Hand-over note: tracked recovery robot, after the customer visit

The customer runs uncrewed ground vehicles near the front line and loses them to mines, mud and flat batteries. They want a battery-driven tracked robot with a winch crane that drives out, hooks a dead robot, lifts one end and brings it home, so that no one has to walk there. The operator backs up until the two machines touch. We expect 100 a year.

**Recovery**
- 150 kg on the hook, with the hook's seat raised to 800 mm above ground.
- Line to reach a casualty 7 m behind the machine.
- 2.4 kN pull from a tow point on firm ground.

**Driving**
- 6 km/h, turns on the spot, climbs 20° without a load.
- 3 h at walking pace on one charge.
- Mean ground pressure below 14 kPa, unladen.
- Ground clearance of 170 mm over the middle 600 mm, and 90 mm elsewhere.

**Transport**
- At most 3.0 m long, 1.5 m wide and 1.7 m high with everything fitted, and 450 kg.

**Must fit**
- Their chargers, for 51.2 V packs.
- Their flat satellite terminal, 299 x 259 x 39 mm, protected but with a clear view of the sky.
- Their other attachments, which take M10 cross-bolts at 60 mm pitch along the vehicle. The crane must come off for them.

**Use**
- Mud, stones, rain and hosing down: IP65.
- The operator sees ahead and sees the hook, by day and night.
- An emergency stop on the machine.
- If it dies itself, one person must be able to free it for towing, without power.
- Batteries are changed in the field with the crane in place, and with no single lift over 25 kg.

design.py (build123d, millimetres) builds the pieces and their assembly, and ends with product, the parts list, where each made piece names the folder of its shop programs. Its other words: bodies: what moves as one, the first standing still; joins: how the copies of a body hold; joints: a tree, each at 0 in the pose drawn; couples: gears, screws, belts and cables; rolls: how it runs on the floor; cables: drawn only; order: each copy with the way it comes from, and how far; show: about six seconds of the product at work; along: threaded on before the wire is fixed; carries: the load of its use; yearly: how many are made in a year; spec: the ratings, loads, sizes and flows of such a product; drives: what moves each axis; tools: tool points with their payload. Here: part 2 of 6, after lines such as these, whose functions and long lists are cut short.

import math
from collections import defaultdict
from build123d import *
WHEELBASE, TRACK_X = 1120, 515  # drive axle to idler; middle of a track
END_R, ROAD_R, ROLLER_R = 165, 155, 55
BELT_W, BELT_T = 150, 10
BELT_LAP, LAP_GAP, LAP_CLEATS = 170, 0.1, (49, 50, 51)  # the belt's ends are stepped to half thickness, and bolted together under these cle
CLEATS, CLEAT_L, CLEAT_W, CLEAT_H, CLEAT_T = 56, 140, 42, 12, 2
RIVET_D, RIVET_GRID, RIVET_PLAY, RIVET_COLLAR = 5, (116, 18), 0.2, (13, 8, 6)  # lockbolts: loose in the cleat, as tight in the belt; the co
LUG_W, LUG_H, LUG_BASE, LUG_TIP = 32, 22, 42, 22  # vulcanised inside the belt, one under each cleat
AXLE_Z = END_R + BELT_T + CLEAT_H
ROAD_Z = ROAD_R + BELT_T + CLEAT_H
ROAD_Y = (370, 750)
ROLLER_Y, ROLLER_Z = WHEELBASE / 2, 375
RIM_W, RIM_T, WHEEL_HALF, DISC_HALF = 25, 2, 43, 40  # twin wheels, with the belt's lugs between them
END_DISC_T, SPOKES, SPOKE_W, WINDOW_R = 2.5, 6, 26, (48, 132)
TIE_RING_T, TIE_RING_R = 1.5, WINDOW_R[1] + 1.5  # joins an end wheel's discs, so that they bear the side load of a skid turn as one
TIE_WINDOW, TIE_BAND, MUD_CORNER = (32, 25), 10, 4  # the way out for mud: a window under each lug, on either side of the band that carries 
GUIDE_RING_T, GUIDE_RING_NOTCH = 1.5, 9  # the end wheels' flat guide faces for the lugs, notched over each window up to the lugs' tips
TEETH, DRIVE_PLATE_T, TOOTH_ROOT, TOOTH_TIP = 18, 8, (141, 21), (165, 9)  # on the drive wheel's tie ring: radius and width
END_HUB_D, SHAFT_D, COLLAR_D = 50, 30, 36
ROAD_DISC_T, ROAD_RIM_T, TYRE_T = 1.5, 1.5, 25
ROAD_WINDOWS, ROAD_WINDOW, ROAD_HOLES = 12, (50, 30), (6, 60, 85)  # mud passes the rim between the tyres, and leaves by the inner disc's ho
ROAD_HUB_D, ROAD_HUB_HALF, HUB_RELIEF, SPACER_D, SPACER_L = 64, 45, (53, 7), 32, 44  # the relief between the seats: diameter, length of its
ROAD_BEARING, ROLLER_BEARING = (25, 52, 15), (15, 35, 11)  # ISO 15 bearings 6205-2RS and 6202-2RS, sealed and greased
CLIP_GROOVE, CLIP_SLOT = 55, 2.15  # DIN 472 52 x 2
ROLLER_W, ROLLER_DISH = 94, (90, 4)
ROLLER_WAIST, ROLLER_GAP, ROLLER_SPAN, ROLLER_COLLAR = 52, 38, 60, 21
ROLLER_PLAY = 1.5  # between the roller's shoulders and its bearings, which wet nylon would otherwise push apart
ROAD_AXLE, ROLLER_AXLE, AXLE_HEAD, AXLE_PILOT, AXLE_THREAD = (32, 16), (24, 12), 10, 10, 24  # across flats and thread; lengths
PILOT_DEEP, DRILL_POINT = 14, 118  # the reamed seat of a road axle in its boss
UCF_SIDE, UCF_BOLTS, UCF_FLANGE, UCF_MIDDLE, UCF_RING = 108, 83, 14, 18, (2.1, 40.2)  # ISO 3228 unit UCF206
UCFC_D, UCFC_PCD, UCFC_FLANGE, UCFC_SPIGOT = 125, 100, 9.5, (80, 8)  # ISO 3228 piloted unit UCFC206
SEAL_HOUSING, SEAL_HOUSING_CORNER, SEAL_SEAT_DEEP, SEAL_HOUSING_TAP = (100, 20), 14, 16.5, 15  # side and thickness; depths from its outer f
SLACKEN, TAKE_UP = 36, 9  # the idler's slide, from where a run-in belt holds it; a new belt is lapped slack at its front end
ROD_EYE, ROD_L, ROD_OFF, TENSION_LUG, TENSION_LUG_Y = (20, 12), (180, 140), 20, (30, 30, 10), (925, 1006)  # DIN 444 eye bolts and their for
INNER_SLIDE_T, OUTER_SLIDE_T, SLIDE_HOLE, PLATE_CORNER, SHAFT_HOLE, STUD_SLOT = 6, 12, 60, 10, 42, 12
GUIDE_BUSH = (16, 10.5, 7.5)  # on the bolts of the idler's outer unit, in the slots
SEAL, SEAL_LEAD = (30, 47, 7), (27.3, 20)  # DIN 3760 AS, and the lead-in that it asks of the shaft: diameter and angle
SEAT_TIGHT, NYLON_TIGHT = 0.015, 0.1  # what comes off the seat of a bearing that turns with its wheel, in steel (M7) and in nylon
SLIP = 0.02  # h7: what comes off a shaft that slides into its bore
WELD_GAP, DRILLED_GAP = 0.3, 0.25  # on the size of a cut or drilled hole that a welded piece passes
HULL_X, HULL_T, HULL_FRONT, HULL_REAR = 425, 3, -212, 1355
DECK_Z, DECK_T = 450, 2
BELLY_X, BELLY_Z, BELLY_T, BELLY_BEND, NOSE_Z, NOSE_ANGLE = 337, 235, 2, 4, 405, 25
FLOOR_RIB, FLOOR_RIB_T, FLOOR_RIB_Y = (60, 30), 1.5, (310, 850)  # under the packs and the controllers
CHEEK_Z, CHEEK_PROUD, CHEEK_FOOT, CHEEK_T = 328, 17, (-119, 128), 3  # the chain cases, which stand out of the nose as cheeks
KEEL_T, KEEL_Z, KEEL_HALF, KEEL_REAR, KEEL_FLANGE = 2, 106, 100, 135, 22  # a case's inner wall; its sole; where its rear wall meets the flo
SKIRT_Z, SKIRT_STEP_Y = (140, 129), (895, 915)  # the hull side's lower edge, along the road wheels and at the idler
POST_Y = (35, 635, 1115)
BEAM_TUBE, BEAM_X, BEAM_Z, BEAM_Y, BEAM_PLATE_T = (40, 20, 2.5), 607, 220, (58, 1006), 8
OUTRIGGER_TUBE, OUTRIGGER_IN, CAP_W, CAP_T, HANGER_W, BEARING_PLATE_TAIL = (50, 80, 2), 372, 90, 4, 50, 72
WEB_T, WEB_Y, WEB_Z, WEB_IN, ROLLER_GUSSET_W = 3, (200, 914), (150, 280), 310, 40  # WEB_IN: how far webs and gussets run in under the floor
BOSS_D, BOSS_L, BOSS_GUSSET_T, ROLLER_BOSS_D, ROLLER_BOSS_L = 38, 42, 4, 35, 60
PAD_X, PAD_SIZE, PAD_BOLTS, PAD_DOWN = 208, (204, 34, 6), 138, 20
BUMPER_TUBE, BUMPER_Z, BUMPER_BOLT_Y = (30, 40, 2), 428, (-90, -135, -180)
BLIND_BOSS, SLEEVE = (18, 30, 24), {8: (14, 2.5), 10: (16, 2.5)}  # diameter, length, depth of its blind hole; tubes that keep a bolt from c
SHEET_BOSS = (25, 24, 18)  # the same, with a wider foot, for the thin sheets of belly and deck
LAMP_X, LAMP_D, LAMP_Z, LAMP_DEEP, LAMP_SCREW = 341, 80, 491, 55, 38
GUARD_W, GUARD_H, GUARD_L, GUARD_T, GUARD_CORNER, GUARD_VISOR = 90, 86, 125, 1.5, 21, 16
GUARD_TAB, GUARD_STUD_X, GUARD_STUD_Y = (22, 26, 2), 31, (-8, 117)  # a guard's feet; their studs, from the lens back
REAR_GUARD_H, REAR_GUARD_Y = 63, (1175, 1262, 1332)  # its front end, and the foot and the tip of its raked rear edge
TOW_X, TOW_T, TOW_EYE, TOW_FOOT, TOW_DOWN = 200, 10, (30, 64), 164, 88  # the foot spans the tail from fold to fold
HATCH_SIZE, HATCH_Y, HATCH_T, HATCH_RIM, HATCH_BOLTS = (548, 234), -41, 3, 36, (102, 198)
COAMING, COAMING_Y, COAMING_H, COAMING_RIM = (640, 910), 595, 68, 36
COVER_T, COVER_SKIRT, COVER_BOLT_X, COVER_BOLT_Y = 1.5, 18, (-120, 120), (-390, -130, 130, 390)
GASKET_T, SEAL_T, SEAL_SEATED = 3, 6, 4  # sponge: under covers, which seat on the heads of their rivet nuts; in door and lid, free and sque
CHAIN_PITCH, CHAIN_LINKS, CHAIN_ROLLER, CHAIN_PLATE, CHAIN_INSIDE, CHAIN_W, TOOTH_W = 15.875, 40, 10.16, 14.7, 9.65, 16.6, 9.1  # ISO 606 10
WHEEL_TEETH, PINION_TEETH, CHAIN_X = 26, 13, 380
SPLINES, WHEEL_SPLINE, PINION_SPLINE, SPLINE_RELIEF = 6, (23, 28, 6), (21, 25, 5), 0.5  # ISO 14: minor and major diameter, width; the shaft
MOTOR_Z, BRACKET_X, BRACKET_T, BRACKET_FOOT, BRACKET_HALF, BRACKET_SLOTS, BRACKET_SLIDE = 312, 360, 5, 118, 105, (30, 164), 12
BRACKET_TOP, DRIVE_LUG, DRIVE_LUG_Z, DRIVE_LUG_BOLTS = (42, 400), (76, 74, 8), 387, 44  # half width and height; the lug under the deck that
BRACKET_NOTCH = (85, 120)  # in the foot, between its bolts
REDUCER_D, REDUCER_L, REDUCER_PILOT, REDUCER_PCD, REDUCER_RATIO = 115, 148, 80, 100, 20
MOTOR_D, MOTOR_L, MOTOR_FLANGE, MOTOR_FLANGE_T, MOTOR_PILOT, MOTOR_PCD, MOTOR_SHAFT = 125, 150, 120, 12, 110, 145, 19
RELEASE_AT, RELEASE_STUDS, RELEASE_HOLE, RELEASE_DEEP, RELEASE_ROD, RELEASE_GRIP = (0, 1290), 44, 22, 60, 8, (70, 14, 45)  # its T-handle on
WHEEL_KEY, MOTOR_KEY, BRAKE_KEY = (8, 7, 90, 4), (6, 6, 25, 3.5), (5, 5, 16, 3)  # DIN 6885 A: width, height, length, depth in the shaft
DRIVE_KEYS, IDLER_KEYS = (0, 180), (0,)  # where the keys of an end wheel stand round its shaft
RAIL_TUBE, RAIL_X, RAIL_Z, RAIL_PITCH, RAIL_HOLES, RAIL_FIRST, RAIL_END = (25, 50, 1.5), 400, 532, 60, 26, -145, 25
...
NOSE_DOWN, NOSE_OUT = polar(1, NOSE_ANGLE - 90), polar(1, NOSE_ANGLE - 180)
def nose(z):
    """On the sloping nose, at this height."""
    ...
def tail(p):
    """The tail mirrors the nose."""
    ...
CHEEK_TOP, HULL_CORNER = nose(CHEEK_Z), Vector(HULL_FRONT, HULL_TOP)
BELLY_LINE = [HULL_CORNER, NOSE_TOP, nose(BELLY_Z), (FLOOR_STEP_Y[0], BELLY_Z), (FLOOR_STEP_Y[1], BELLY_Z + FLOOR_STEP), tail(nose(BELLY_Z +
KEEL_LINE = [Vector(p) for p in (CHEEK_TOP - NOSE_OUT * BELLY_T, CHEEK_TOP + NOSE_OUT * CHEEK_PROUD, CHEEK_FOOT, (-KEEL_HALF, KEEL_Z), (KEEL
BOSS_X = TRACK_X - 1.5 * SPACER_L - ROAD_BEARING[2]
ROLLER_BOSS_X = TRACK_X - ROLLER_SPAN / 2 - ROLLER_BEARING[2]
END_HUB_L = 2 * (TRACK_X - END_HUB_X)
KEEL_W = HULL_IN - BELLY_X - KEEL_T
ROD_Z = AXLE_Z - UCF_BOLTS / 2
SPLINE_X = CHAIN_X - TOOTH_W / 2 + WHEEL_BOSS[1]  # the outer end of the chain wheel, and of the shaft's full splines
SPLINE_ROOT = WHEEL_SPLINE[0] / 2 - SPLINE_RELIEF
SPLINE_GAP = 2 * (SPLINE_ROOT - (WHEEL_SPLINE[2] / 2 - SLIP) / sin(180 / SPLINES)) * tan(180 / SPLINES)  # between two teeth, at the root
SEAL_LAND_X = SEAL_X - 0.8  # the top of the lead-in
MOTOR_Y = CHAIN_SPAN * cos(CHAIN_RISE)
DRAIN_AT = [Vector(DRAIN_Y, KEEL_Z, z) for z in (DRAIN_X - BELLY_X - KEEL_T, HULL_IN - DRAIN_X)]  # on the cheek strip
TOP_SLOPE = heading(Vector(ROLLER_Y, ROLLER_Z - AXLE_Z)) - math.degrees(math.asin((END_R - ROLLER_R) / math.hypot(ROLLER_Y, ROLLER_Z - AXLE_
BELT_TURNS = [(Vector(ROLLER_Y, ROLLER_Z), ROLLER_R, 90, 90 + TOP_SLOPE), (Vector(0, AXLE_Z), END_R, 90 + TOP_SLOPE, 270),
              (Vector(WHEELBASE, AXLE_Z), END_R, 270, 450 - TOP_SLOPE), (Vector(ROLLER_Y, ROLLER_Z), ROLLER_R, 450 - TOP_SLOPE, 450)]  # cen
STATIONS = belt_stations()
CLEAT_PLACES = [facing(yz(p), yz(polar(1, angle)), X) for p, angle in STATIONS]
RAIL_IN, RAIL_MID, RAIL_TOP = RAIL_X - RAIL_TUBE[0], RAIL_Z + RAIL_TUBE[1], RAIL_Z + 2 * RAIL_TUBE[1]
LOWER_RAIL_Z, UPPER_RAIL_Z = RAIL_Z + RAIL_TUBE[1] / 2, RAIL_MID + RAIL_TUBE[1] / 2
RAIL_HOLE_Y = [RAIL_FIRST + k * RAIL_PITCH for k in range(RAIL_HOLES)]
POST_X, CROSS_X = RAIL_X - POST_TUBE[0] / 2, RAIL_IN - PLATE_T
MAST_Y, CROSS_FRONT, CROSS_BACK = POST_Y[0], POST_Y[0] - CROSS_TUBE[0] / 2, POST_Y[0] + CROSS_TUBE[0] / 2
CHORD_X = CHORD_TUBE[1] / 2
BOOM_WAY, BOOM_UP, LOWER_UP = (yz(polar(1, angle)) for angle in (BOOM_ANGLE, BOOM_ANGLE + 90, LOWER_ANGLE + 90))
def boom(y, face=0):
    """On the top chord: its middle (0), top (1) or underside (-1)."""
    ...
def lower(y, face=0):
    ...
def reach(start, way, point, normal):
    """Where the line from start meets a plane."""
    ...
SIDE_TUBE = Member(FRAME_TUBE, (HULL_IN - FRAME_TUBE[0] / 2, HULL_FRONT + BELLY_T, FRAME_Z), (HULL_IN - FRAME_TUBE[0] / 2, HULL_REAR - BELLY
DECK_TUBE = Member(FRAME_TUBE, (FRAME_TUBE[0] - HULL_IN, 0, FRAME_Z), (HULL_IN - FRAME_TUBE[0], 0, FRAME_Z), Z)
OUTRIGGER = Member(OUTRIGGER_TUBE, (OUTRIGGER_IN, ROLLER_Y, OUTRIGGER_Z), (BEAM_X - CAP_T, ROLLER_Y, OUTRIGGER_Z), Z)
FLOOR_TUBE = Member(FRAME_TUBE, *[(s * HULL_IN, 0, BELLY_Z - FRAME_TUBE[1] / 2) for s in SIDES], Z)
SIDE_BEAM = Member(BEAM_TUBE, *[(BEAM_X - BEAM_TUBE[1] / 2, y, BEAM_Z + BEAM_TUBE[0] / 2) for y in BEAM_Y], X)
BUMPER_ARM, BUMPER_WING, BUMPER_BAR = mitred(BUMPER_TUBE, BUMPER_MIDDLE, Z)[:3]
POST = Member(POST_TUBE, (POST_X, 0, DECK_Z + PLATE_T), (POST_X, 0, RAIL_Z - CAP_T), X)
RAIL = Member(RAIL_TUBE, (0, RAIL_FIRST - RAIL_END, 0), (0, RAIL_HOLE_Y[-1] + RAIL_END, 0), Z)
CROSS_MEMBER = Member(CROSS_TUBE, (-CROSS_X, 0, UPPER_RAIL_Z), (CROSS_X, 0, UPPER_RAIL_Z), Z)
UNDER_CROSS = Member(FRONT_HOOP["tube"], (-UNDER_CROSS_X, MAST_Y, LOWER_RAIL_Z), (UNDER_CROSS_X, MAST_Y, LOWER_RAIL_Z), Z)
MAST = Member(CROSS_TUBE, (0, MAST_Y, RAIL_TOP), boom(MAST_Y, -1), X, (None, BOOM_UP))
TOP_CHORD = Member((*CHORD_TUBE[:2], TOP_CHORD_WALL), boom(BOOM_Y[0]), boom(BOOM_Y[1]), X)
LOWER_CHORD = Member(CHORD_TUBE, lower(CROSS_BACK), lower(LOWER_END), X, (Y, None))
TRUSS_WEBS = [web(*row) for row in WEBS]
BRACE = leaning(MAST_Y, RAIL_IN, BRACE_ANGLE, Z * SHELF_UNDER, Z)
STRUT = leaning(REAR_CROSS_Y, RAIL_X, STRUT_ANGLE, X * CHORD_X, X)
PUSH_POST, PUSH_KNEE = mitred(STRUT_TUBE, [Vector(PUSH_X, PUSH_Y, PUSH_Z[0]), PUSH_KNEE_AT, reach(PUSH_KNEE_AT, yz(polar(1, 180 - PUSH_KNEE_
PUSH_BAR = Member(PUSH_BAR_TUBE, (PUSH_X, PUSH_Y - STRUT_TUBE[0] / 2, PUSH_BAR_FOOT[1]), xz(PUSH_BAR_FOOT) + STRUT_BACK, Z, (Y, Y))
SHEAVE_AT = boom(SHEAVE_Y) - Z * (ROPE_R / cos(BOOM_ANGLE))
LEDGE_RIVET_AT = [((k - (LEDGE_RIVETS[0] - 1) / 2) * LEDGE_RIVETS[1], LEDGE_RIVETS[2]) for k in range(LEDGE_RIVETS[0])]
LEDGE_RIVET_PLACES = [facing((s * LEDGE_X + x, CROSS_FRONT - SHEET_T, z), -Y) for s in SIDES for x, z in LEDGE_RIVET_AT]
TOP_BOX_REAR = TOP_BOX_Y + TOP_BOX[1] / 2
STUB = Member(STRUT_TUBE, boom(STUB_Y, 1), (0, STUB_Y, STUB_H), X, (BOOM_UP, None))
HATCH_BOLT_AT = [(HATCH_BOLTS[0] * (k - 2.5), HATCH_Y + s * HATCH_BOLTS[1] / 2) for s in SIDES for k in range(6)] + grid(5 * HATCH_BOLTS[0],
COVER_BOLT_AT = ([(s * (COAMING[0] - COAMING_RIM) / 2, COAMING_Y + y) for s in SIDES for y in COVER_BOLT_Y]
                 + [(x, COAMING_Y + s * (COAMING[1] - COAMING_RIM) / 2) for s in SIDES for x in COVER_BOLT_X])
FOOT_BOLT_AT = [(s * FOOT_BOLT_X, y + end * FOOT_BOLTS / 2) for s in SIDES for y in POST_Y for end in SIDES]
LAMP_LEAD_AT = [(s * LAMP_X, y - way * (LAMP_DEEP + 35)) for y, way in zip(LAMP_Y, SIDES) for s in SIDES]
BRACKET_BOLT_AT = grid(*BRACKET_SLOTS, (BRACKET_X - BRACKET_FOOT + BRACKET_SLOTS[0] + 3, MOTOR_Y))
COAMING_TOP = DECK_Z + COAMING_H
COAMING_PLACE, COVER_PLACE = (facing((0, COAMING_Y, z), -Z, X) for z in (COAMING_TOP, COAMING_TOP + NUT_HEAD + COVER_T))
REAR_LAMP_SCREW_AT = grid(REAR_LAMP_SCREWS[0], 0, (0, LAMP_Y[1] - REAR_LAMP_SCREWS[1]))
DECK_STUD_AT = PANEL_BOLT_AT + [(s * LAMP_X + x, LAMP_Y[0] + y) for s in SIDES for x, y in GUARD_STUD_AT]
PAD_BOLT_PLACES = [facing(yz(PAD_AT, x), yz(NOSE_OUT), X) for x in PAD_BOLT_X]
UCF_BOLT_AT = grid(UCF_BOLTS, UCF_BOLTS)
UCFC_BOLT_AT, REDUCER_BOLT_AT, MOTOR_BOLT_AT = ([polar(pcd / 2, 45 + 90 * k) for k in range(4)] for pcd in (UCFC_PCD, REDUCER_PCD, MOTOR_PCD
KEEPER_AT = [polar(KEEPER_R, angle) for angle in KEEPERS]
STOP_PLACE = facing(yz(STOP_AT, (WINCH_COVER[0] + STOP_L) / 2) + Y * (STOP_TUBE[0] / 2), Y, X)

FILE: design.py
BOND_PLACE = facing((STOP_PLACE.position.X, STOP_AT[0] - STOP_TUBE[0] / 2, BOND_Z), -Y)
AERIAL_SLOPE = polar(1, 180 + AERIAL_LEAN)  # of the tab's free leg, in the front view
AERIAL_PLACE = facing(yz(AERIAL_AT, -CHORD_X - AERIAL_TAB[2]) + xz(AERIAL_SLOPE * (AERIAL_TAB[1] - 13)), xz(polar(1, 90 + AERIAL_LEAN)), Y)
RIM_R = ROAD_R - TYRE_T
TIE_RING_W, TIE_ROWS = 2 * (DISC_HALF - END_DISC_T), [s * (TIE_BAND + TIE_WINDOW[1]) / 2 for s in SIDES]
FLOOR_UNITS = {"Tilt sensor": ([TILT_SENSOR_AT], (0, TILT_SENSOR_STUDS)), "Motor controller": ([(s * CONTROLLER_AT[0], CONTROLLER_AT[1]) for s in SIDES], CONTROLLER_STUDS),
               "Contactor": ([CONTACTOR_AT], (0, SWITCHGEAR_STUDS)), "Fuse": ([FUSE_AT], (0, SWITCHGEAR_STUDS)), "Shunt": ([SHUNT_AT], (0, SWITCHGEAR_STUDS)),
               "Fuse box": ([FUSE_BOX_AT], (UNIT_STUDS, 0)), "Junction box": ([JUNCTION_AT], (0, UNIT_STUDS))}
BOX_UNITS = {"Converter": CONVERTER_AT, "Winch reverser": REVERSER_AT, "Router": ROUTER_AT}
FLOOR_STUD_AT = [point for places, studs in FLOOR_UNITS.values() for at in places for point in grid(*studs, at)]
BOX_STUD_AT = [point for at in BOX_UNITS.values() for point in grid(UNIT_STUDS, 0, at)]
REAR_PLATE_BOLT_AT = [(REAR_PLATE_Y[0], LOWER_RAIL_Z), (REAR_PLATE_Y[1], UPPER_RAIL_Z), (REAR_PLATE_Y[2], LOWER_RAIL_Z), (REAR_PLATE_Y[2], UPPER_RAIL_Z)]
WINCH_FEED_AT = [(x, WINCH_FEED_Y) for x in WINCH_POSTS]
BATTERY_TOP = FLOOR_Z + BATTERY[2]
CLAMP_Z = BATTERY_TOP + SEAL_SEATED
CLAMP_POST_L = CLAMP_Z - FLOOR_Z - SHEET_BOSS[1]
CLAMP_BAR = Member(CLAMP_TUBE, *[(s * CLAMP_L / 2, BATTERY_AT[1], CLAMP_Z + CLAMP_TUBE[1] / 2) for s in SIDES], Z)
CLIP_PLACES = [facing(boom(y, -0.4) + X * (CHORD_X + STUD_COLLAR), X, BOOM_UP) for y in CLIP_Y]
PIN_CLIP_PLACES = [facing(boom(y, 0.4) + X * (CHORD_X + STUD_COLLAR), X, -BOOM_UP) for y in PIN_CLIP_Y]


def cut_at(home, places, d, depth=12):
    """Round bars at these places of the product, in the coordinates of a piece that stands at home."""
    with BuildPart() as bars:
        with Locations(*[home.inverse() * p for p in places]):
            Cylinder(d / 2, depth)
    return bars.part


# ================================================================ hull
def make_belly():
    """Nose, floor and tail in one sheet. It is notched over the two chain cases."""
    with BuildPart() as belly:
        extrude(Plane.YZ * band(BELLY_LINE, BELLY_T, BELLY_BEND), amount=HULL_IN, both=True)
        with BuildSketch(Plane.YZ.offset(BELLY_X), Plane.YZ.offset(-HULL_IN)):
            Polygon(CHEEK_TOP - NOSE_OUT * CHEEK_PROUD, *KEEL_LINE[1:3], (KEEL_REAR, KEEL_Z), (KEEL_REAR, CHEEK_Z), align=None)
        extrude(amount=HULL_IN - BELLY_X, mode=Mode.SUBTRACT)
        with Locations(*PAD_BOLT_PLACES, *[Pos(s * x, y, BELLY_Z) for s in SIDES for x, y in BRACKET_BOLT_AT]):
            Cylinder(HOLE[10] / 2, 3 * BELLY_T, mode=Mode.SUBTRACT)
        with Locations(*[(x, y, BELLY_Z) for x, y in FLOOR_STUD_AT]):
            Cylinder(STUD_D / 2, 3 * BELLY_T, mode=Mode.SUBTRACT)
    return belly.part


def make_floor_rib():
    """Welded all round under the belly, from side to side; its flanks ride over stones."""
    wide, deep = FLOOR_RIB
    with BuildPart() as rib:
        extrude(Plane.YZ * band([(wide / 2, 0), (0, -deep), (-wide / 2, 0)], FLOOR_RIB_T), amount=HULL_IN, both=True)
    return rib.part


def make_floor_tube():
    """Four of these cross under the floor: two hold the outriggers between them, and one backs each pair of beam webs."""
    return tube(FLOOR_TUBE)


def make_keel_wall():
    """The inner wall of a chain case."""
    with BuildPart() as wall:
        with BuildSketch():
            Polygon(*KEEL_LINE, (KEEL_REAR, FLOOR_Z), shifted(BELLY_LINE, BELLY_T)[2], align=None)
        extrude(amount=KEEL_T)
    return wall.part


def make_cheek_strip():
    """Cheek, sole and rear wall of a chain case. The two drains are tapped M10 x 1."""
    with BuildPart() as strip:
        extrude(band([*KEEL_LINE, KEEL_LINE[-1] + X * KEEL_FLANGE], CHEEK_T), amount=KEEL_W)
        with Locations(*[facing(at, Y) for at in DRAIN_AT]):
            Cylinder(5, CHEEK_T, align=STANDING, mode=Mode.SUBTRACT)
    return strip.part


def idler_slots(width):
    with BuildSketch() as slots:
        with Locations(*grid(UCF_BOLTS, UCF_BOLTS, (WHEELBASE + (TAKE_UP - SLACKEN) / 2, AXLE_Z))):
            SlotCenterToCenter(SLACKEN + TAKE_UP, width)
    return slots.sketch


def make_hull_side():
    """Behind the chain case it hangs below the floor as a skirt, which carries the axles."""
    case_end = reach(KEEL_LINE[4], KEEL_LINE[5] - KEEL_LINE[4], Y * SKIRT_Z[0], Y)
    with BuildPart() as side:
        with BuildSketch():
            Polygon(*BELLY_LINE[:2], CHEEK_TOP, *KEEL_LINE[1:5], case_end, *zip(SKIRT_STEP_Y, SKIRT_Z), tail(nose(SKIRT_Z[1])), *BELLY_LINE[-2:], align=None)
            add(idler_slots(STUD_SLOT), mode=Mode.SUBTRACT)
            with Locations((0, AXLE_Z)):
                RectangleRounded(SEAL_HOUSING[0] + WELD_GAP, SEAL_HOUSING[0] + WELD_GAP, SEAL_HOUSING_CORNER, mode=Mode.SUBTRACT)
            with Locations(*[(y, BUMPER_Z) for y in BUMPER_BOLT_Y]):
                Circle((BLIND_BOSS[0] + WELD_GAP) / 2, mode=Mode.SUBTRACT)
            with Locations(*[(y, (WEB_Z[0] + BELLY_Z) / 2) for y in WEB_Y]):
                Rectangle(WEB_T + WELD_GAP, BELLY_Z - WEB_Z[0] + WELD_GAP, mode=Mode.SUBTRACT)
            with Locations(*[(y, ROAD_Z) for y in ROAD_Y]):
                Circle((BOSS_D + WELD_GAP) / 2, mode=Mode.SUBTRACT)
            with Locations((ROLLER_Y, ROLLER_Z)):
                Circle((ROLLER_BOSS_D + WELD_GAP) / 2, mode=Mode.SUBTRACT)
            with Locations((ROLLER_Y, SKIRT_Z[0])):
                RectangleRounded(OUTRIGGER_TUBE[0] + WELD_GAP, 2 * (BEAM_Z - SKIRT_Z[0]) + WELD_GAP, OUTRIGGER.radius, mode=Mode.SUBTRACT)
        extrude(amount=HULL_T)
    return side.part

def make_seal_housing():
    """Welded into the flat hull side. Only then are the seat of the bearing unit's spigot and that of the shaft seal bored, in one set-up; z = 0 is the outer face."""
    side, t = SEAL_HOUSING
    with BuildPart() as housing:
        with BuildSketch():
            RectangleRounded(side, side, SEAL_HOUSING_CORNER)
            Circle(COLLAR_D / 2, mode=Mode.SUBTRACT)
        extrude(amount=-t)
        for d, deep in ((UCFC_SPIGOT[0], UCFC_SPIGOT[1] + 0.5), (SEAL[1], SEAL_SEAT_DEEP)):
            Cylinder(d / 2, deep, align=HANGING, mode=Mode.SUBTRACT)
        chamfer([edge for edge in housing.edges().filter_by(GeomType.CIRCLE)
                 if (round(2 * edge.radius), round(edge.arc_center.Z, 1)) in ((UCFC_SPIGOT[0], 0), (SEAL[1], -UCFC_SPIGOT[1] - 0.5))], 0.5)
        with Locations(*UCFC_BOLT_AT):
            Cylinder(5, SEAL_HOUSING_TAP, align=HANGING, mode=Mode.SUBTRACT)
    return housing.part


def make_side_tube():
    return tube(SIDE_TUBE, [((HULL_X, y, BUMPER_Z), -X, BLIND_BOSS[0] + DRILLED_GAP) for y in BUMPER_BOLT_Y])


def make_blind_boss():
    """Tapped M10, blind and welded all round, so that the hull stays tight. Under the bumper, the weld in its chamfer is dressed flush."""
    d, length, depth = BLIND_BOSS
    return turned((0, -length), (d / 2, -length), (d / 2, -1), (d / 2 - 1, 0), (5, 0), (5, -depth), (0, -depth))


def make_sheet_boss():
    """Tapped M10 and blind. It stands behind a bolt's hole with its whole face, and is welded all round."""
    d, length, depth = SHEET_BOSS
    return turned((0, -length), (d / 2, -length), (d / 2, 0), (5, 0), (5, -depth), (0, -depth))


def crush_tube(bolt, length):
    """In a member it is welded into both walls and dressed flush."""
    d, wall = SLEEVE[bolt]
    with BuildPart() as piece:
        Cylinder(d / 2, length, align=STANDING)
        Hole(d / 2 - wall)
    return piece.part


def make_bumper_sleeve():
    return crush_tube(10, BUMPER_TUBE[0])


def make_deck_tube():
    return tube(DECK_TUBE)


def make_deck():
    with BuildPart() as deck:
        with BuildSketch():
            with Locations((0, (HULL_FRONT + HULL_REAR) / 2)):
                RectangleRounded(2 * HULL_X, HULL_REAR - HULL_FRONT, DECK_T)
            with Locations((0, HATCH_Y)):
                RectangleRounded(HATCH_SIZE[0] - 2 * HATCH_RIM, HATCH_SIZE[1] - 2 * HATCH_RIM, 20, mode=Mode.SUBTRACT)
            with Locations((0, COAMING_Y)):
                RectangleRounded(*[size - 10 for size in COAMING], 10, mode=Mode.SUBTRACT)
            with Locations(DECK_PLUG_AT):
                RectangleRounded(*DECK_PLUG_HOLE, 3, mode=Mode.SUBTRACT)
            for d, points in ((RIVET_NUT[8][0], HATCH_BOLT_AT), (HOLE[10], FOOT_BOLT_AT), (PANEL_HOLE, (ISOLATOR_AT, CHARGE_AT)), (RELEASE_HOLE, [RELEASE_AT]), (STUD_D, DECK_STUD_AT),
                              (SMALL_GLAND + 0.4, [*LAMP_LEAD_AT, (BREATHER_X, DECK_PLUG_AT[1])])):
                with Locations(*points):
                    Circle(d / 2, mode=Mode.SUBTRACT)
        extrude(amount=DECK_T)
    return deck.part


def make_coaming():
    """The raised rim of the battery bay."""
    with BuildPart() as coaming:
        add(pan(*COAMING, COAMING_H, SHEET_T))
        with BuildSketch():
            RectangleRounded(*[size - 2 * COAMING_RIM for size in COAMING], 15)
        extrude(amount=SHEET_T, mode=Mode.SUBTRACT)
        add(cut_at(COAMING_PLACE, [Pos(x, y, COAMING_TOP) for x, y in COVER_BOLT_AT], RIVET_NUT[6][0]), mode=Mode.SUBTRACT)
    return coaming.part


def make_drive_lug():
    """Tapped M8 for the top of a drive bracket. It steps round the boss of the front post, which stiffens it."""
    top, boss = HULL_TOP - DRIVE_LUG_Z, POST_Y[0] + FOOT_BOLTS / 2 - MOTOR_Y
    with BuildPart() as lug:
        with BuildSketch() as outline:
            with Locations((0, top)):
                Rectangle(*DRIVE_LUG[:2], align=(Align.CENTER, Align.MAX))
            fillet(outline.vertices().group_by(Axis.Y)[0], 10)
            with Locations((boss + SHEET_BOSS[0] / 2, top)):
                Rectangle(DRIVE_LUG[0], SHEET_BOSS[1], align=Align.MAX, mode=Mode.SUBTRACT)
            with GridLocations(DRIVE_LUG_BOLTS, 0, 2, 1):
                Circle(4, mode=Mode.SUBTRACT)
        extrude(amount=DRIVE_LUG[2])
    return lug.part


def make_lamp_guard():
    """The lens lies at y = 0 and looks toward -y. The side walls lean forward into a visor."""
    wall = GUARD_H - GUARD_CORNER - 2 * GUARD_T
    with BuildPart() as guard:
        extrude(Plane.XZ.offset(GUARD_VISOR) * arch(GUARD_W, GUARD_H, GUARD_CORNER, GUARD_T), amount=-GUARD_L - GUARD_VISOR)
        with BuildSketch(Plane.YZ):
            Polygon((0, 0), (GUARD_L, 0), (GUARD_L - GUARD_VISOR, wall), (GUARD_L - GUARD_VISOR, GUARD_H), (-GUARD_VISOR, GUARD_H), (-GUARD_VISOR, wall), align=None)
            with Locations((LAMP_SCREW, LAMP_Z - DECK_Z)):
                Circle(HOLE[6] / 2, mode=Mode.SUBTRACT)
        extrude(amount=GUARD_W, both=True, mode=Mode.INTERSECT)
    return guard.part


def make_rear_guard():
    """A flat-topped wedge, welded to the deck. The rear lamp hangs under its roof."""
    (front, foot, tip), half, wall = REAR_GUARD_Y, GUARD_W / 2, REAR_GUARD_H - 3 * GUARD_T
    with BuildPart() as guard:
        extrude(Plane.XZ.offset(-front) * band([(half, 0), (half, REAR_GUARD_H), (-half, REAR_GUARD_H), (-half, 0)], GUARD_T), amount=tip - front, dir=Y)
        with BuildSketch(Plane.YZ):
            Polygon((foot, 0), (tip, 0), (tip, wall), align=None)
        extrude(amount=GUARD_W, both=True, mode=Mode.SUBTRACT)
        with Locations(*[(x, y, REAR_GUARD_H) for x, y in REAR_LAMP_SCREW_AT]):
            Hole(HOLE[6] / 2, 2 * GUARD_T)
    return guard.part


def make_guard_tab():
    """A foot inside the guard's wall, about its stud."""
    wide, long, t = GUARD_TAB
    with BuildPart() as tab:
        with BuildSketch():
            with Locations((GUARD_W / 2 - GUARD_T - GUARD_STUD_X - wide / 2, long / 2 + GUARD_STUD_Y[0])):
                RectangleRounded(wide, long, 2)
            Circle(STUD_HOLE / 2, mode=Mode.SUBTRACT)
        extrude(amount=t / 2, both=True)
    return tab.part


def make_tow_eye():
    hole, outside = TOW_EYE
    with BuildPart() as eye:
        with BuildSketch():
            Trapezoid(TOW_FOOT, outside / 2 + 8, 35, align=(Align.CENTER, Align.MIN))
            with Locations((0, outside / 2 + 2)):
                Circle(outside / 2)
                Circle(hole / 2, mode=Mode.SUBTRACT)
        extrude(amount=TOW_T / 2, both=True)
    return eye.part


def make_nose_pad():
    with BuildPart() as pad:
        with BuildSketch():
            RectangleRounded(*PAD_SIZE[:2], 3)
            with GridLocations(PAD_BOLTS, 0, 2, 1):
                Circle(HOLE[10] / 2, mode=Mode.SUBTRACT)
        extrude(amount=PAD_SIZE[2])
    return pad.part


def make_bumper_arm():
    return tube(BUMPER_ARM, [((HULL_X - 1, y, BUMPER_Z), X, SLEEVE[10][0] + DRILLED_GAP) for y in BUMPER_BOLT_Y])


def make_bumper_wing():
    return tube(BUMPER_WING)


def make_bumper_bar():
    return tube(BUMPER_BAR)


def make_hatch():
    """Bolted down before the crane goes on. Nothing under it needs service: all the hull's electric units stand under the battery cover."""
    with BuildPart() as hatch:
        with BuildSketch():
            with Locations((0, HATCH_Y)):
                RectangleRounded(*HATCH_SIZE, 12)
            with Locations(*HATCH_BOLT_AT):
                Circle(HOLE[8] / 2, mode=Mode.SUBTRACT)
        extrude(amount=HATCH_T)
    return hatch.part


def gasket(outside, width, t, middle=(0, 0), nuts=(), size=None):
    with BuildPart() as ring:
        with BuildSketch():
            with Locations(middle):
                RectangleRounded(*outside, 6)
                RectangleRounded(outside[0] - 2 * width, outside[1] - 2 * width, 6, mode=Mode.SUBTRACT)
            if nuts:
                with Locations(*nuts):
                    Circle(RIVET_NUT[size][1] / 2 + 0.5, mode=Mode.SUBTRACT)
        extrude(amount=t)
    return ring.part


def make_hatch_gasket():
    return gasket([size - 4 for size in HATCH_SIZE], HATCH_RIM - 4, GASKET_T, (0, HATCH_Y), HATCH_BOLT_AT, 8)


def make_battery_cover():
    """Shallow, so that it lifts off the coaming and slides out to the rear under the crane."""
    with BuildPart() as cover:
        add(pan(*[size + 4 * COVER_T for size in COAMING], COVER_SKIRT, COVER_T))
        add(cut_at(COVER_PLACE, [Pos(x, y, COAMING_TOP) for x, y in COVER_BOLT_AT], HOLE[6]), mode=Mode.SUBTRACT)
    return cover.part


def make_cover_gasket():
    return gasket([size - 6 for size in COAMING], COAMING_RIM - 6, GASKET_T, (0, COAMING_Y), COVER_BOLT_AT, 6)


def make_chock():
    """Locates a corner of a battery pack, which stands toward +x and +y."""
    leg, wide, high = CHOCK
    with BuildPart() as chock:
        with BuildSketch() as outline:
            with Locations((-wide, -wide)):
                Rectangle(leg, leg, align=Align.MIN)
            Rectangle(leg, leg, align=Align.MIN, mode=Mode.SUBTRACT)
            fillet(outline.vertices(), 2)
        extrude(amount=high)
    return chock.part


def make_clamp_bar():
    return tube(CLAMP_BAR, [((0, BATTERY_AT[1], CLAMP_Z - 1), Z, SLEEVE[10][0] + DRILLED_GAP)])


def make_clamp_post():
    """Stands round the rod, between boss and bar: the nut is tightened against it, and the floor feels only the pads' push."""
    return crush_tube(10, CLAMP_POST_L)


def make_clamp_pad():
    with BuildPart() as pad:
        with BuildSketch():
            RectangleRounded(*CLAMP_PAD, 3)
        extrude(amount=SEAL_T)
    return pad.part


# ================================================================ side beams
def make_outrigger():
    return tube(OUTRIGGER)


def make_outrigger_cap():
    with BuildPart() as cap:
        with BuildSketch():
            RectangleRounded(CAP_W, OUTRIGGER_TUBE[1], 2)
        extrude(amount=CAP_T)
    return cap.part


def make_beam_web():
    """It runs from under the floor, through a slot in the skirt, to the beam."""
    beam = BEAM_X - BEAM_TUBE[1]
    with BuildPart() as web_plate:
        with BuildSketch():
            Polygon((WEB_IN, BELLY_Z), (WEB_IN, BELLY_Z - WEB_T), (HULL_IN, WEB_Z[0]), (HULL_X, WEB_Z[0]), (beam, BEAM_Z + 4), (beam, BEAM_Z + BEAM_TUBE[0] - 4),
                    (HULL_X, WEB_Z[1]), (HULL_X, BELLY_Z), align=None)
        extrude(amount=WEB_T / 2, both=True)
    return web_plate.part


def make_boss_gusset():
    """Braces a road axle's boss, and the skirt, against the floor."""
    boss_top = ROAD_Z + BOSS_D / 2
    with BuildPart() as gusset:
        with BuildSketch():
            Polygon((WEB_IN, BELLY_Z), (WEB_IN, BELLY_Z - WEB_T), (BOSS_X - BOSS_L, boss_top), (HULL_IN, boss_top), (HULL_IN, BELLY_Z), align=None)
        extrude(amount=BOSS_GUSSET_T / 2, both=True)
    return gusset.part


def make_roller_gusset():
    """Props the roller's boss on the outrigger."""
    with BuildPart() as gusset:
        with BuildSketch():
            with Locations((HULL_X, BEAM_Z)):
                Rectangle(ROLLER_GUSSET_W, ROLLER_Z - ROLLER_BOSS_D / 2 - BEAM_Z, align=(Align.MIN, Align.MIN))
        extrude(amount=WEB_T / 2, both=True)
    return gusset.part


def make_side_beam():
    return tube(SIDE_BEAM)


def make_hanger():
    with BuildPart() as hanger:
        with BuildSketch() as outline:
            with Locations((0, BEAM_Z - ROAD_Z)):
                Rectangle(HANGER_W, BEAM_Z - ROAD_Z + HANGER_W / 2, align=(Align.CENTER, Align.MAX))
            fillet(outline.vertices().group_by(Axis.Y)[0], 8)
            Circle(ROAD_BEARING[0] / 2, mode=Mode.SUBTRACT)  # reamed in line with the axle's boss, after welding
        extrude(amount=BEAM_PLATE_T)
    return hanger.part


def make_front_bearing_plate():
    end, low, high = BEAM_Y[0], AXLE_Z - BEAM_Y[0], AXLE_Z + BEAM_Y[0]
    with BuildPart() as plate:
        with BuildSketch() as outline:
            Polygon((-end, low), (end, low), (end + BEARING_PLATE_TAIL, BEAM_Z), (end, BEAM_Z), (end, high), (-end, high), align=None)
            fillet(outline.vertices().group_by(Axis.X)[0], 14)
            with Locations((0, AXLE_Z)):
                Circle(SHAFT_HOLE / 2, mode=Mode.SUBTRACT)
                with Locations(*UCF_BOLT_AT):
                    Circle(HOLE[10] / 2, mode=Mode.SUBTRACT)
        extrude(amount=BEAM_PLATE_T)
    return plate.part


def make_rear_bearing_plate():
    start, end, low, high, top = BEAM_Y[1], WHEELBASE + TAKE_UP + BEAM_Y[0], AXLE_Z - BEAM_Y[0], AXLE_Z + BEAM_Y[0], BEAM_Z + BEAM_TUBE[0]
    with BuildPart() as plate:
        with BuildSketch() as outline:
            Polygon((start, low), (end, low), (end, high), (WHEELBASE, high), (WHEELBASE, top), (start, top), (start, BEAM_Z), (start - BEARING_PLATE_TAIL, BEAM_Z), align=None)
            fillet(outline.vertices().group_by(Axis.X)[-1], 14)
            add(idler_slots(GUIDE_BUSH[0] + 0.4), mode=Mode.SUBTRACT)
            with Locations((WHEELBASE + (TAKE_UP - SLACKEN) / 2, AXLE_Z)):
                SlotCenterToCenter(SLACKEN + TAKE_UP, SHAFT_HOLE, mode=Mode.SUBTRACT)
        extrude(amount=BEAM_PLATE_T)
    return plate.part


def make_tension_lug():
    """The fork that an eye bolt lies in; its nut bears on it and pushes the idler back."""
    long, high, t = TENSION_LUG
    with BuildPart() as lug:
        with BuildSketch() as outline:
            with Locations((long / 2 - ROD_OFF, 0)):
                Rectangle(long, high)
            fillet(outline.vertices().group_by(Axis.X)[-1], 4)
            with Locations((long / 2, 0)):
                SlotCenterToCenter(long, HOLE[10], mode=Mode.SUBTRACT)
        extrude(amount=t / 2, both=True)
    return lug.part


def make_inner_slide():
    """Lies inside the skirt, and carries the four studs of the idler's inner bearing unit."""
    with BuildPart() as plate:
        with BuildSketch():
            RectangleRounded(UCF_SIDE, UCF_SIDE, PLATE_CORNER)
            Circle(SLIDE_HOLE / 2, mode=Mode.SUBTRACT)
        extrude(amount=INNER_SLIDE_T)
    return plate.part


def make_outer_slide():
    """Tapped M10 for the four bolts of the idler's outer bearing unit, and for the eye bolt's screw."""
    with BuildPart() as plate:
        with BuildSketch():
            RectangleRounded(UCF_SIDE, UCF_SIDE, PLATE_CORNER)
            Circle(SLIDE_HOLE / 2, mode=Mode.SUBTRACT)
            with Locations(*UCF_BOLT_AT, (ROD_Z - AXLE_Z, 0)):
                Circle(5, mode=Mode.SUBTRACT)
        extrude(amount=OUTER_SLIDE_T)
    return plate.part


def make_axle_boss():
    """Tapped on the lathe, and welded in on a mandrel that its thread holds; its seat is then reamed through the hanger."""
    r, seat, thread = BOSS_D / 2, ROAD_BEARING[0] / 2, ROAD_AXLE[1] / 2
    cone = (seat - thread) / tan(DRILL_POINT / 2)
    return turned((thread, -BOSS_L), (r, -BOSS_L), (r, -1), (r - 1, 0), (seat + 0.5, 0), (seat, -0.5), (seat, -PILOT_DEEP), (thread, -PILOT_DEEP - cone))


def make_roller_boss():
    r, collar, seat, thread = ROLLER_BOSS_D / 2, ROLLER_COLLAR / 2, ROLLER_BEARING[0] / 2, ROLLER_AXLE[1] / 2
    pilot, deep = AXLE_PILOT + 2, AXLE_PILOT + AXLE_THREAD + ROLLER_AXLE[1]
    return turned((0, -ROLLER_BOSS_L), (r, -ROLLER_BOSS_L), (r, -5), (r - 1, -4), (collar, -4), (collar, 0),
                  (seat + 0.5, 0), (seat, -0.5), (seat, -pilot), (thread, -pilot), (thread, -deep), (0, -deep))


# ================================================================ wheels and tracks
def make_end_hub():
    """Bored to size and broached after the discs are welded on."""
    with BuildPart() as hub:
        with Locations((0, 0, -END_HUB_L / 2)):
            add(sleeve(END_HUB_D, SHAFT_D, END_HUB_L, 1))
        Box(2 * keyway_top(WHEEL_KEY, SHAFT_D), WHEEL_KEY[0], END_HUB_L, mode=Mode.SUBTRACT)
    return hub.part


def spoke_windows():
    with BuildSketch() as windows:
        Circle(WINDOW_R[1])
        Circle(WINDOW_R[0], mode=Mode.SUBTRACT)
        with PolarLocations(0, SPOKES):
            Rectangle(END_R, SPOKE_W, align=(Align.MIN, Align.CENTER), mode=Mode.SUBTRACT)
        fillet(windows.vertices(), 8)
    return windows.sketch


def make_spoked_disc():
    with BuildPart() as disc:
        with BuildSketch():
            Circle(END_R - RIM_T - WELD_GAP / 2)
            Circle((END_HUB_D + WELD_GAP) / 2, mode=Mode.SUBTRACT)
            add(spoke_windows(), mode=Mode.SUBTRACT)
        extrude(amount=END_DISC_T)
    return disc.part


def rolled_rim(r, t, width, count=0, window=None, rows=()):
    """With `count` windows in each of the rows, which are measured from its middle. The seam, toward +x, lies between two of them."""
    with BuildPart() as rim:
        with BuildSketch():
            Circle(r)
            Circle(r - t, mode=Mode.SUBTRACT)
        extrude(amount=width)
        if count:
            ways = [polar(1, (k + 0.5) * 360 / count) for k in range(count)]
            with BuildSketch(*[Plane(way * r + Z * (width / 2 + row), x_dir=Z.cross(way), z_dir=way) for way in ways for row in rows]):
                RectangleRounded(*window, MUD_CORNER)
            extrude(amount=-4 * t, mode=Mode.SUBTRACT)
    return rim.part


def make_end_rim():
    return rolled_rim(END_R, RIM_T, RIM_W)


def make_tie_ring():
    return rolled_rim(TIE_RING_R, TIE_RING_T, TIE_RING_W, TEETH, TIE_WINDOW, TIE_ROWS)


def make_guide_ring():
    """Closes a rim toward the lugs, which bear on it with their whole flank. It stands on the tie ring's bars."""
    with BuildPart() as ring:
        with BuildSketch():
            Circle(END_R - RIM_T - WELD_GAP / 2)
            Circle(TIE_RING_R + WELD_GAP / 2, mode=Mode.SUBTRACT)
            with PolarLocations(TIE_RING_R, TEETH, 180 / TEETH):
                RectangleRounded(2 * GUIDE_RING_NOTCH, TIE_WINDOW[0], MUD_CORNER, mode=Mode.SUBTRACT)
        extrude(amount=GUIDE_RING_T)
    return ring.part


def make_drive_plate():
    """Its teeth push the belt's lugs."""
    (root, base), (tip, crest) = TOOTH_ROOT, TOOTH_TIP
    with BuildPart() as plate:
        with BuildSketch():
            Circle(root)
            with PolarLocations(0, TEETH):
                Polygon((root - 2, -base / 2), (tip, -crest / 2), (tip, crest / 2), (root - 2, base / 2), align=None)
            Circle(TIE_RING_R + WELD_GAP / 2, mode=Mode.SUBTRACT)
        extrude(amount=DRIVE_PLATE_T)
    return plate.part


def end_shaft(inner_end, keys):
    """z = 0 is the middle of the track; inner_end is the half section up to the inner journal. The collar lies between the hub and the outer bearing."""
    r, collar = (SHAFT_D - SLIP) / 2, COLLAR_D / 2
    hub, bearing, end = END_HUB_L / 2, BEAM_X + UCF_RING[0] - TRACK_X, round(BEAM_X + UCF_RING[1] + 2 - TRACK_X)
    with BuildPart() as shaft:
        add(turned(*inner_end, (r, hub), (collar, hub), (collar, bearing), (r, bearing), (r, end - 1), (r - 1, end), (0, end)))
        with Locations(*[Rot(0, 0, turn) for turn in keys]):
            add(keyseat(WHEEL_KEY, SHAFT_D, 0), mode=Mode.SUBTRACT)
    return shaft.part


def make_drive_shaft():
    """Its splines centre on their flanks. Their crests are turned down to the seal's lead-in, so that they pass through the lips without touching them."""
    r, crest, start, land = (SHAFT_D - SLIP) / 2, SEAL_LEAD[0] / 2, round(CHAIN_X - TOOTH_W / 2) - TRACK_X, SEAL_LAND_X - TRACK_X
    with BuildPart() as shaft:
        add(end_shaft([(0, start), (crest - 0.5, start), (crest, start + 0.5), (crest, land - (r - crest) / tan(SEAL_LEAD[1])), (r, land)], DRIVE_KEYS))
        ways = [polar(1, (k + 0.5) * 360 / SPLINES) for k in range(SPLINES)]
        with BuildSketch(*[Plane(way * SPLINE_ROOT + Z * start, x_dir=Z, z_dir=way) for way in ways]):
            SlotCenterToCenter(2 * (SPLINE_X - TRACK_X - start), SPLINE_GAP)
        extrude(amount=r - SPLINE_ROOT, taper=-180 / SPLINES, mode=Mode.SUBTRACT)
    return shaft.part


def make_idler_shaft():
    r, start = (SHAFT_D - SLIP) / 2, HULL_X + 2 - TRACK_X
    return end_shaft([(0, start), (r - 1, start), (r, start + 1)], IDLER_KEYS)


def make_road_hub():
    """Its two seats are bored to size in one pass, after the discs are welded on."""
    r, half, seat, bearing = ROAD_HUB_D / 2, ROAD_HUB_HALF, (ROAD_BEARING[1] - SEAT_TIGHT) / 2, SPACER_L / 2 + ROAD_BEARING[2]
    shoulder, groove, relief, between = ROAD_BEARING[1] / 2 - 3, CLIP_GROOVE / 2, HUB_RELIEF[0] / 2, SPACER_L / 2
    return turned((shoulder, -half), (r - 1, -half), (r, 1 - half), (r, half - 1), (r - 1, half), (seat + 1, half), (seat, half - 1), (seat, bearing + CLIP_SLOT),
                  (groove, bearing + CLIP_SLOT), (groove, bearing), (seat, bearing), (seat, between), (relief, between - HUB_RELIEF[1]),
                  (relief, HUB_RELIEF[1] - between), (seat, -between), (seat, -bearing), (shoulder, -bearing))


def make_road_disc():
    with BuildPart() as disc:
        with BuildSketch():
            Circle(RIM_R - ROAD_RIM_T - WELD_GAP / 2)
            Circle((ROAD_HUB_D + WELD_GAP) / 2, mode=Mode.SUBTRACT)
        extrude(amount=ROAD_DISC_T)
    return disc.part


def make_inner_road_disc():
    count, d, r = ROAD_HOLES
    with BuildPart() as disc:
        add(make_road_disc())
        with PolarLocations(r, count):
            Hole(d / 2)
    return disc.part


def make_road_rim():
    """One rim under both tyres joins the two discs."""
    return rolled_rim(RIM_R, ROAD_RIM_T, 2 * WHEEL_HALF, ROAD_WINDOWS, ROAD_WINDOW, [0])


def make_tyre():
    with BuildPart() as tyre:
        with BuildSketch():
            Circle(ROAD_R)
            Circle(RIM_R + 0.05, mode=Mode.SUBTRACT)  # room for the bonding agent
        extrude(amount=RIM_W)
        fillet(tyre.edges().filter_by(GeomType.CIRCLE).group_by(SortBy.RADIUS)[-1], 4)
    return tyre.part


def make_road_spacer():
    return sleeve(SPACER_D, ROAD_BEARING[0] + 0.2, SPACER_L)


def hex_bolt(flats, shank, length, thread, thread_l, collar=(0, 0)):
    """Turned from hexagon bar. The head bears on z = 0, on a round collar if it has one."""
    r, tip, top = shank / 2, -length - thread_l, collar[1] + AXLE_HEAD
    with BuildPart() as bolt:
        with BuildSketch(Plane.XY.offset(collar[1])):
            RegularPolygon(flats / 2, 6, major_radius=False)
        extrude(amount=AXLE_HEAD)
        add(turned((0, 0), (flats, 0), (flats, top - flats / 2), (flats / 2, top), (0, top)), mode=Mode.INTERSECT)
        if collar[1]:
            Cylinder(collar[0] / 2, collar[1], align=STANDING)
        add(turned((0, tip), (thread / 2 - 1, tip), (thread / 2, tip + 1), (thread / 2, -length - 5), (thread / 2 - 1.5, -length - 3.5), (thread / 2 - 1.5, -length),
                   (r - 0.5, -length), (r, 0.5 - length), (r, 0), (0, 0)))
    return bolt.part


def make_road_axle():
    return hex_bolt(ROAD_AXLE[0], ROAD_BEARING[0] - SLIP, BEAM_X - BOSS_X + AXLE_PILOT, ROAD_AXLE[1], AXLE_THREAD)


def make_top_roller():
    dish, bore, seat, gap, half = ROLLER_DISH[0] / 2, ROLLER_BEARING[1] / 2 - 3, (ROLLER_BEARING[1] - NYLON_TIGHT) / 2, ROLLER_GAP / 2, ROLLER_W / 2
    floor, shoulder = half - ROLLER_DISH[1], (ROLLER_SPAN - ROLLER_PLAY) / 2
    side = [(ROLLER_WAIST / 2, gap), (ROLLER_R - 2, gap), (ROLLER_R, gap + 2), (ROLLER_R, half - 2), (ROLLER_R - 2, half), (dish, half), (dish - ROLLER_DISH[1], floor),
            (seat + 0.5, floor), (seat, floor - 0.5), (seat, shoulder), (bore, shoulder)]
    return turned(*[(r, -z) for r, z in side[::-1]], *side)


def make_roller_spacer():
    return sleeve(ROLLER_COLLAR, ROLLER_BEARING[0] + 0.2, ROLLER_SPAN)


def make_roller_axle():
    return hex_bolt(ROLLER_AXLE[0], ROLLER_BEARING[0] - SLIP, 2 * (TRACK_X - ROLLER_BOSS_X) + AXLE_PILOT, ROLLER_AXLE[1], AXLE_THREAD, (ROLLER_COLLAR, 3))

def belt_loop(out):
    with BuildSketch() as loop:
        with BuildLine():
            turns = [(BELT_TURNS[0][0], ROLLER_R, 90 - TOP_SLOPE, 90 + TOP_SLOPE), *BELT_TURNS[1:3]]
            arcs = [CenterArc(centre, r + out, a, b - a) for centre, r, a, b in turns]
            for arc, following in zip(arcs, arcs[1:] + arcs[:1]):
                Line(arc @ 1, following @ 0)
        make_face()
    return loop.sketch


def make_belt():
    """Fabric-ply belting, bought punched, with stepped ends and with its lugs, which the drive wheel's teeth push and the twin wheels guide; drawn as it runs."""
    lap = [(-BELT_LAP / 2, -1), (-BELT_LAP / 2, BELT_T / 2), (BELT_LAP / 2, BELT_T / 2), (BELT_LAP / 2, BELT_T + 1)]
    flank = [(LUG_TIP / 2, -LUG_H), (LUG_BASE / 2, 0), (LUG_BASE / 2, 1)]
    with BuildPart() as belt:
        with BuildSketch(Plane.YZ):
            add(belt_loop(BELT_T))
            add(belt_loop(0), mode=Mode.SUBTRACT)
        extrude(amount=BELT_W / 2, both=True)
        with BuildSketch(Plane.YZ):
            with Locations(*[Location(point, angle - 90) for point, angle in STATIONS]):
                Polygon(*flank, *[(-y, z) for y, z in flank[::-1]], align=None)
        extrude(amount=LUG_W / 2, both=True)
        with BuildSketch(CLEAT_PLACES[LAP_CLEATS[1]] * Plane.YZ.location):
            Polygon(*lap, *shifted(lap, LAP_GAP)[::-1], align=None)
        extrude(amount=BELT_W, both=True, mode=Mode.SUBTRACT)
        with Locations(*[place * Pos(x, y, BELT_T / 2) for place in CLEAT_PLACES for x, y in grid(*RIVET_GRID)]):
            Cylinder((RIVET_D - RIVET_PLAY) / 2, 2 * BELT_T, mode=Mode.SUBTRACT)
    return belt.part


def make_cleat():
    half = CLEAT_W / 2
    with BuildPart() as cleat:
        extrude(Plane.YZ * band([(-half, CLEAT_H), (-half, 0), (half, 0), (half, CLEAT_H)], CLEAT_T), amount=CLEAT_L / 2, both=True)
        with Locations(*grid(*RIVET_GRID)):
            Hole((RIVET_D + RIVET_PLAY) / 2)
    return cleat.part


def make_drive_bracket():
    """x = 0 is the outer face of the web, z = 0 the floor. The slots tension the chain."""
    axis, top = MOTOR_Z - FLOOR_Z, BRACKET_TOP[1] - FLOOR_Z
    with BuildPart() as bracket:
        extrude(Plane.XZ * band([(-BRACKET_FOOT, 0), (0, 0), (0, top)], BRACKET_T), amount=BRACKET_HALF, both=True)
        with BuildSketch(Plane.YZ):
            half = [(BRACKET_HALF, 0), (BRACKET_HALF, 6 * BRACKET_T), (BRACKET_TOP[0], axis + MOTOR_D / 2), (BRACKET_TOP[0], top)]
            Polygon(*half, *[(-y, z) for y, z in half[::-1]], align=None)
            with Locations((0, axis)):
                Circle((REDUCER_PILOT + WELD_GAP) / 2, mode=Mode.SUBTRACT)
                with Locations(*REDUCER_BOLT_AT):
                    Circle(HOLE[10] / 2, mode=Mode.SUBTRACT)
            with Locations(*grid(DRIVE_LUG_BOLTS, 0, (0, DRIVE_LUG_Z - FLOOR_Z))):
                SlotCenterToCenter(BRACKET_SLIDE, HOLE[8], mode=Mode.SUBTRACT)
        extrude(amount=-BRACKET_FOOT, mode=Mode.INTERSECT)
        with BuildSketch():
            with Locations(*[(x - BRACKET_X, y - MOTOR_Y) for x, y in BRACKET_BOLT_AT]):
                SlotCenterToCenter(BRACKET_SLIDE, HOLE[10], rotation=90)
            with Locations((-BRACKET_FOOT, 0)):
                RectangleRounded(2 * BRACKET_NOTCH[0], BRACKET_NOTCH[1], 20)
        extrude(amount=BRACKET_T, mode=Mode.SUBTRACT)
    return bracket.part


# ================================================================ rails
def make_post():
    return tube(POST)


def make_post_foot():
    with BuildPart() as foot:
        with BuildSketch():
            RectangleRounded(POST_TUBE[0], FOOT_L, 5)
            with Locations((FOOT_BOLT_X - POST_X, 0)):
                with GridLocations(0, FOOT_BOLTS, 1, 2):  # the rails are set to the crane's width
                    SlotCenterToCenter(FOOT_SLIDE, HOLE[10], mode=Mode.SUBTRACT)
            Circle(4, mode=Mode.SUBTRACT)  # vents the post
        extrude(amount=PLATE_T / 2, both=True)
    return foot.part


def make_post_cap():
    with BuildPart() as cap:
        with BuildSketch():
            RectangleRounded(*POST_TUBE[:2], POST.radius)
        extrude(amount=CAP_T)
    return cap.part


def make_post_tab():
    with BuildPart() as tab:
        with BuildSketch() as outline:
            with Locations((0, -1)):
                Rectangle(TIE_W, RAIL_TUBE[1] - 2)
            fillet(outline.vertices().group_by(Axis.Y)[-1], 5)
            Circle(HOLE[10] / 2, mode=Mode.SUBTRACT)
        extrude(amount=PLATE_T)
    return tab.part


def make_rail():
    return tube(RAIL, [((-RAIL_TUBE[0], y, 0), X, SLEEVE[10][0] + DRILLED_GAP) for y in RAIL_HOLE_Y])


def make_rail_sleeve():
    return crush_tube(10, RAIL_TUBE[0])


def make_tie_strip():
    with BuildPart() as strip:
        with BuildSketch():
            RectangleRounded(TIE_W, 2 * RAIL_TUBE[1], 3)
            with GridLocations(0, RAIL_TUBE[1], 1, 2):
                Circle(HOLE[10] / 2, mode=Mode.SUBTRACT)
        extrude(amount=PLATE_T)
    return strip.part


# ================================================================ crane
def make_cross_member():
    return tube(CROSS_MEMBER)


def make_under_cross():
    return tube(UNDER_CROSS, [((place.position.X, MAST_Y, place.position.Z), -Y, DOME_RIVET_HOLE) for place in LEDGE_RIVET_PLACES])


def make_ledge():
    """A short angle, riveted to the lower cross member on either side of the front box."""
    long, high, lip = LEDGE
    with BuildPart() as ledge:
        extrude(Plane.YZ * band([(0, LEDGE_Z - high), (0, LEDGE_Z), (-lip, LEDGE_Z)], SHEET_T), amount=long / 2, both=True)
        with Locations(*[facing(xz(at), -Y) for at in LEDGE_RIVET_AT]):
            Cylinder(DOME_RIVET_HOLE / 2, SHEET_T, align=STANDING, mode=Mode.SUBTRACT)
    return ledge.part


def make_front_end_plate():
    """It steps over the tab of the front post."""
    front, step, rear = TIE_Y[0] - TIE_W / 2, TIE_Y[0] + TIE_W / 2, FRONT_PLATE_Y + TIE_W / 2
    with BuildPart() as plate:
        with BuildSketch() as outline:
            Polygon((front, RAIL_Z), (step, RAIL_Z), (step, RAIL_MID), (rear, RAIL_MID), (rear, RAIL_TOP), (front, RAIL_TOP), align=None)
            fillet(outline.vertices(), 3)
            with Locations((TIE_Y[0], LOWER_RAIL_Z), (TIE_Y[0], UPPER_RAIL_Z), (FRONT_PLATE_Y, UPPER_RAIL_Z)):
                Circle(HOLE[10] / 2, mode=Mode.SUBTRACT)
        extrude(amount=PLATE_T)
    return plate.part


def make_rear_end_plate():
    with BuildPart() as plate:
        with BuildSketch():
            with Locations(((REAR_PLATE_Y[0] + REAR_PLATE_Y[-1]) / 2, RAIL_MID)):
                RectangleRounded(REAR_PLATE_Y[-1] - REAR_PLATE_Y[0] + TIE_W, 2 * RAIL_TUBE[1], 3)
            with Locations(*REAR_PLATE_BOLT_AT):
                Circle(HOLE[10] / 2, mode=Mode.SUBTRACT)
            with Locations(((REAR_PLATE_Y[0] + REAR_PLATE_Y[-1]) / 2, LOWER_RAIL_Z + 6)):
                SlotOverall(*REAR_PLATE_WINDOW, mode=Mode.SUBTRACT)
        extrude(amount=PLATE_T)
    return plate.part


def make_mast():
    return tube(MAST)


def make_top_chord():
    return tube(TOP_CHORD)


def make_hawse():
    """It lies on the top chord's end with z = 0; its mouth stands in from the bore, so that the rope touches neither the tube nor its sawn edge."""
    with BuildPart() as hawse:
        with BuildSketch():
            RectangleRounded(*HAWSE[:2], HAWSE_CORNER)
            RectangleRounded(*HAWSE_MOUTH, HAWSE_CORNER, mode=Mode.SUBTRACT)
        extrude(amount=HAWSE[2])
        fillet(hawse.faces().sort_by(Axis.Z)[-1].inner_wires()[0].edges(), HAWSE_ROUND)
    return hawse.part


def make_lower_chord():
    """Rain that runs into its open upper end leaves by the drain at its foot."""
    return tube(LOWER_CHORD, [(lower(CROSS_BACK + CHORD_DRAIN_Y, -1) + LOWER_UP * 5, -LOWER_UP, CHORD_DRAIN)])


def make_web_a():
    return tube(TRUSS_WEBS[0])


def make_web_b():
    return tube(TRUSS_WEBS[1])


def make_web_c():
    return tube(TRUSS_WEBS[2])


def make_web_d():
    return tube(TRUSS_WEBS[3])


def make_web_e():
    return tube(TRUSS_WEBS[4])


def make_gusset():
    front, rear = GUSSET_Y
    with BuildPart() as gusset:
        with BuildSketch() as outline:
            Polygon(*[(p.Y, p.Z) for p in (lower(front), lower(LOWER_END), boom(rear, -0.8), boom(rear), boom(front))], align=None)
            fillet(outline.vertices(), 4)
        extrude(amount=GUSSET_T)
    return gusset.part


def make_brace():
    return tube(BRACE)


def make_strut():
    return tube(STRUT)


def make_push_post():
    return tube(PUSH_POST)


def make_push_knee():
    return tube(PUSH_KNEE)


def make_push_bar():
    return tube(PUSH_BAR)


def make_stub():
    return tube(STUB, [((0, TOP_BOX_REAR - 1, STUB_BOLT_Z), Y, SLEEVE[10][0] + DRILLED_GAP)])


def make_stub_sleeve():
    return crush_tube(10, STRUT_TUBE[0])


def make_head_plate():
    """One of the two cheeks of the sheave, about its pin. Both are tapped M6 for the pin's keeper, so that the pin goes in from either side."""
    def on_chord(y, face):
        point = boom(y, face) - SHEAVE_AT
        return point.Y, point.Z
    with BuildPart() as plate:
        with BuildSketch() as outline:
            Polygon(on_chord(HEAD_PLATE_Y, 0.6), on_chord(HEAD_PLATE_Y, -0.6), *HEAD_PLATE_CORNERS, align=None)
            fillet(outline.vertices(), 6)
            Circle(SHEAVE_PIN / 2, mode=Mode.SUBTRACT)  # reamed in line with the other cheek, after welding
            with Locations(*KEEPER_AT):
                Circle(HOLE[6] / 2, mode=Mode.SUBTRACT)
            with Locations(*PIN_KEEPER_SCREWS):
                Circle(3, mode=Mode.SUBTRACT)
        extrude(amount=HEAD_PLATE_T)
    return plate.part


def make_pin_keeper():
    """Its straight edge lies in the load pin's slot, and keeps the pin from turning or sliding out."""
    low, far, high = (Vector(p) for p in PIN_KEEPER_SCREWS)
    edge, slot = PIN_KEEPER_EDGE, SHEAVE_PIN / 2 - PIN_SLOT
    with BuildPart() as keeper:
        with BuildSketch() as outline:
            Polygon((slot, low.Y - edge), low + (edge / 2, -edge), far + (edge, -edge / 2), far + (edge / 2, edge), (slot, high.Y + edge), align=None)
            fillet(outline.vertices(), 3)
            with Locations(*PIN_KEEPER_SCREWS):
                Circle(HOLE[6] / 2, mode=Mode.SUBTRACT)
        extrude(amount=PIN_KEEPER_T)
    return keeper.part


def groove_flank():
    """One side of the sheave's groove, as (radius, z): where it leaves the round root, and where it would meet the rim."""
    root = Vector(SHEAVE_ROOT / 2 + SHEAVE_GROOVE, 0) + polar(SHEAVE_GROOVE, 90 + SHEAVE_FLARE / 2)
    return root, Vector(SHEAVE_D / 2, root.Y + (SHEAVE_D / 2 - root.X) * tan(SHEAVE_FLARE / 2))
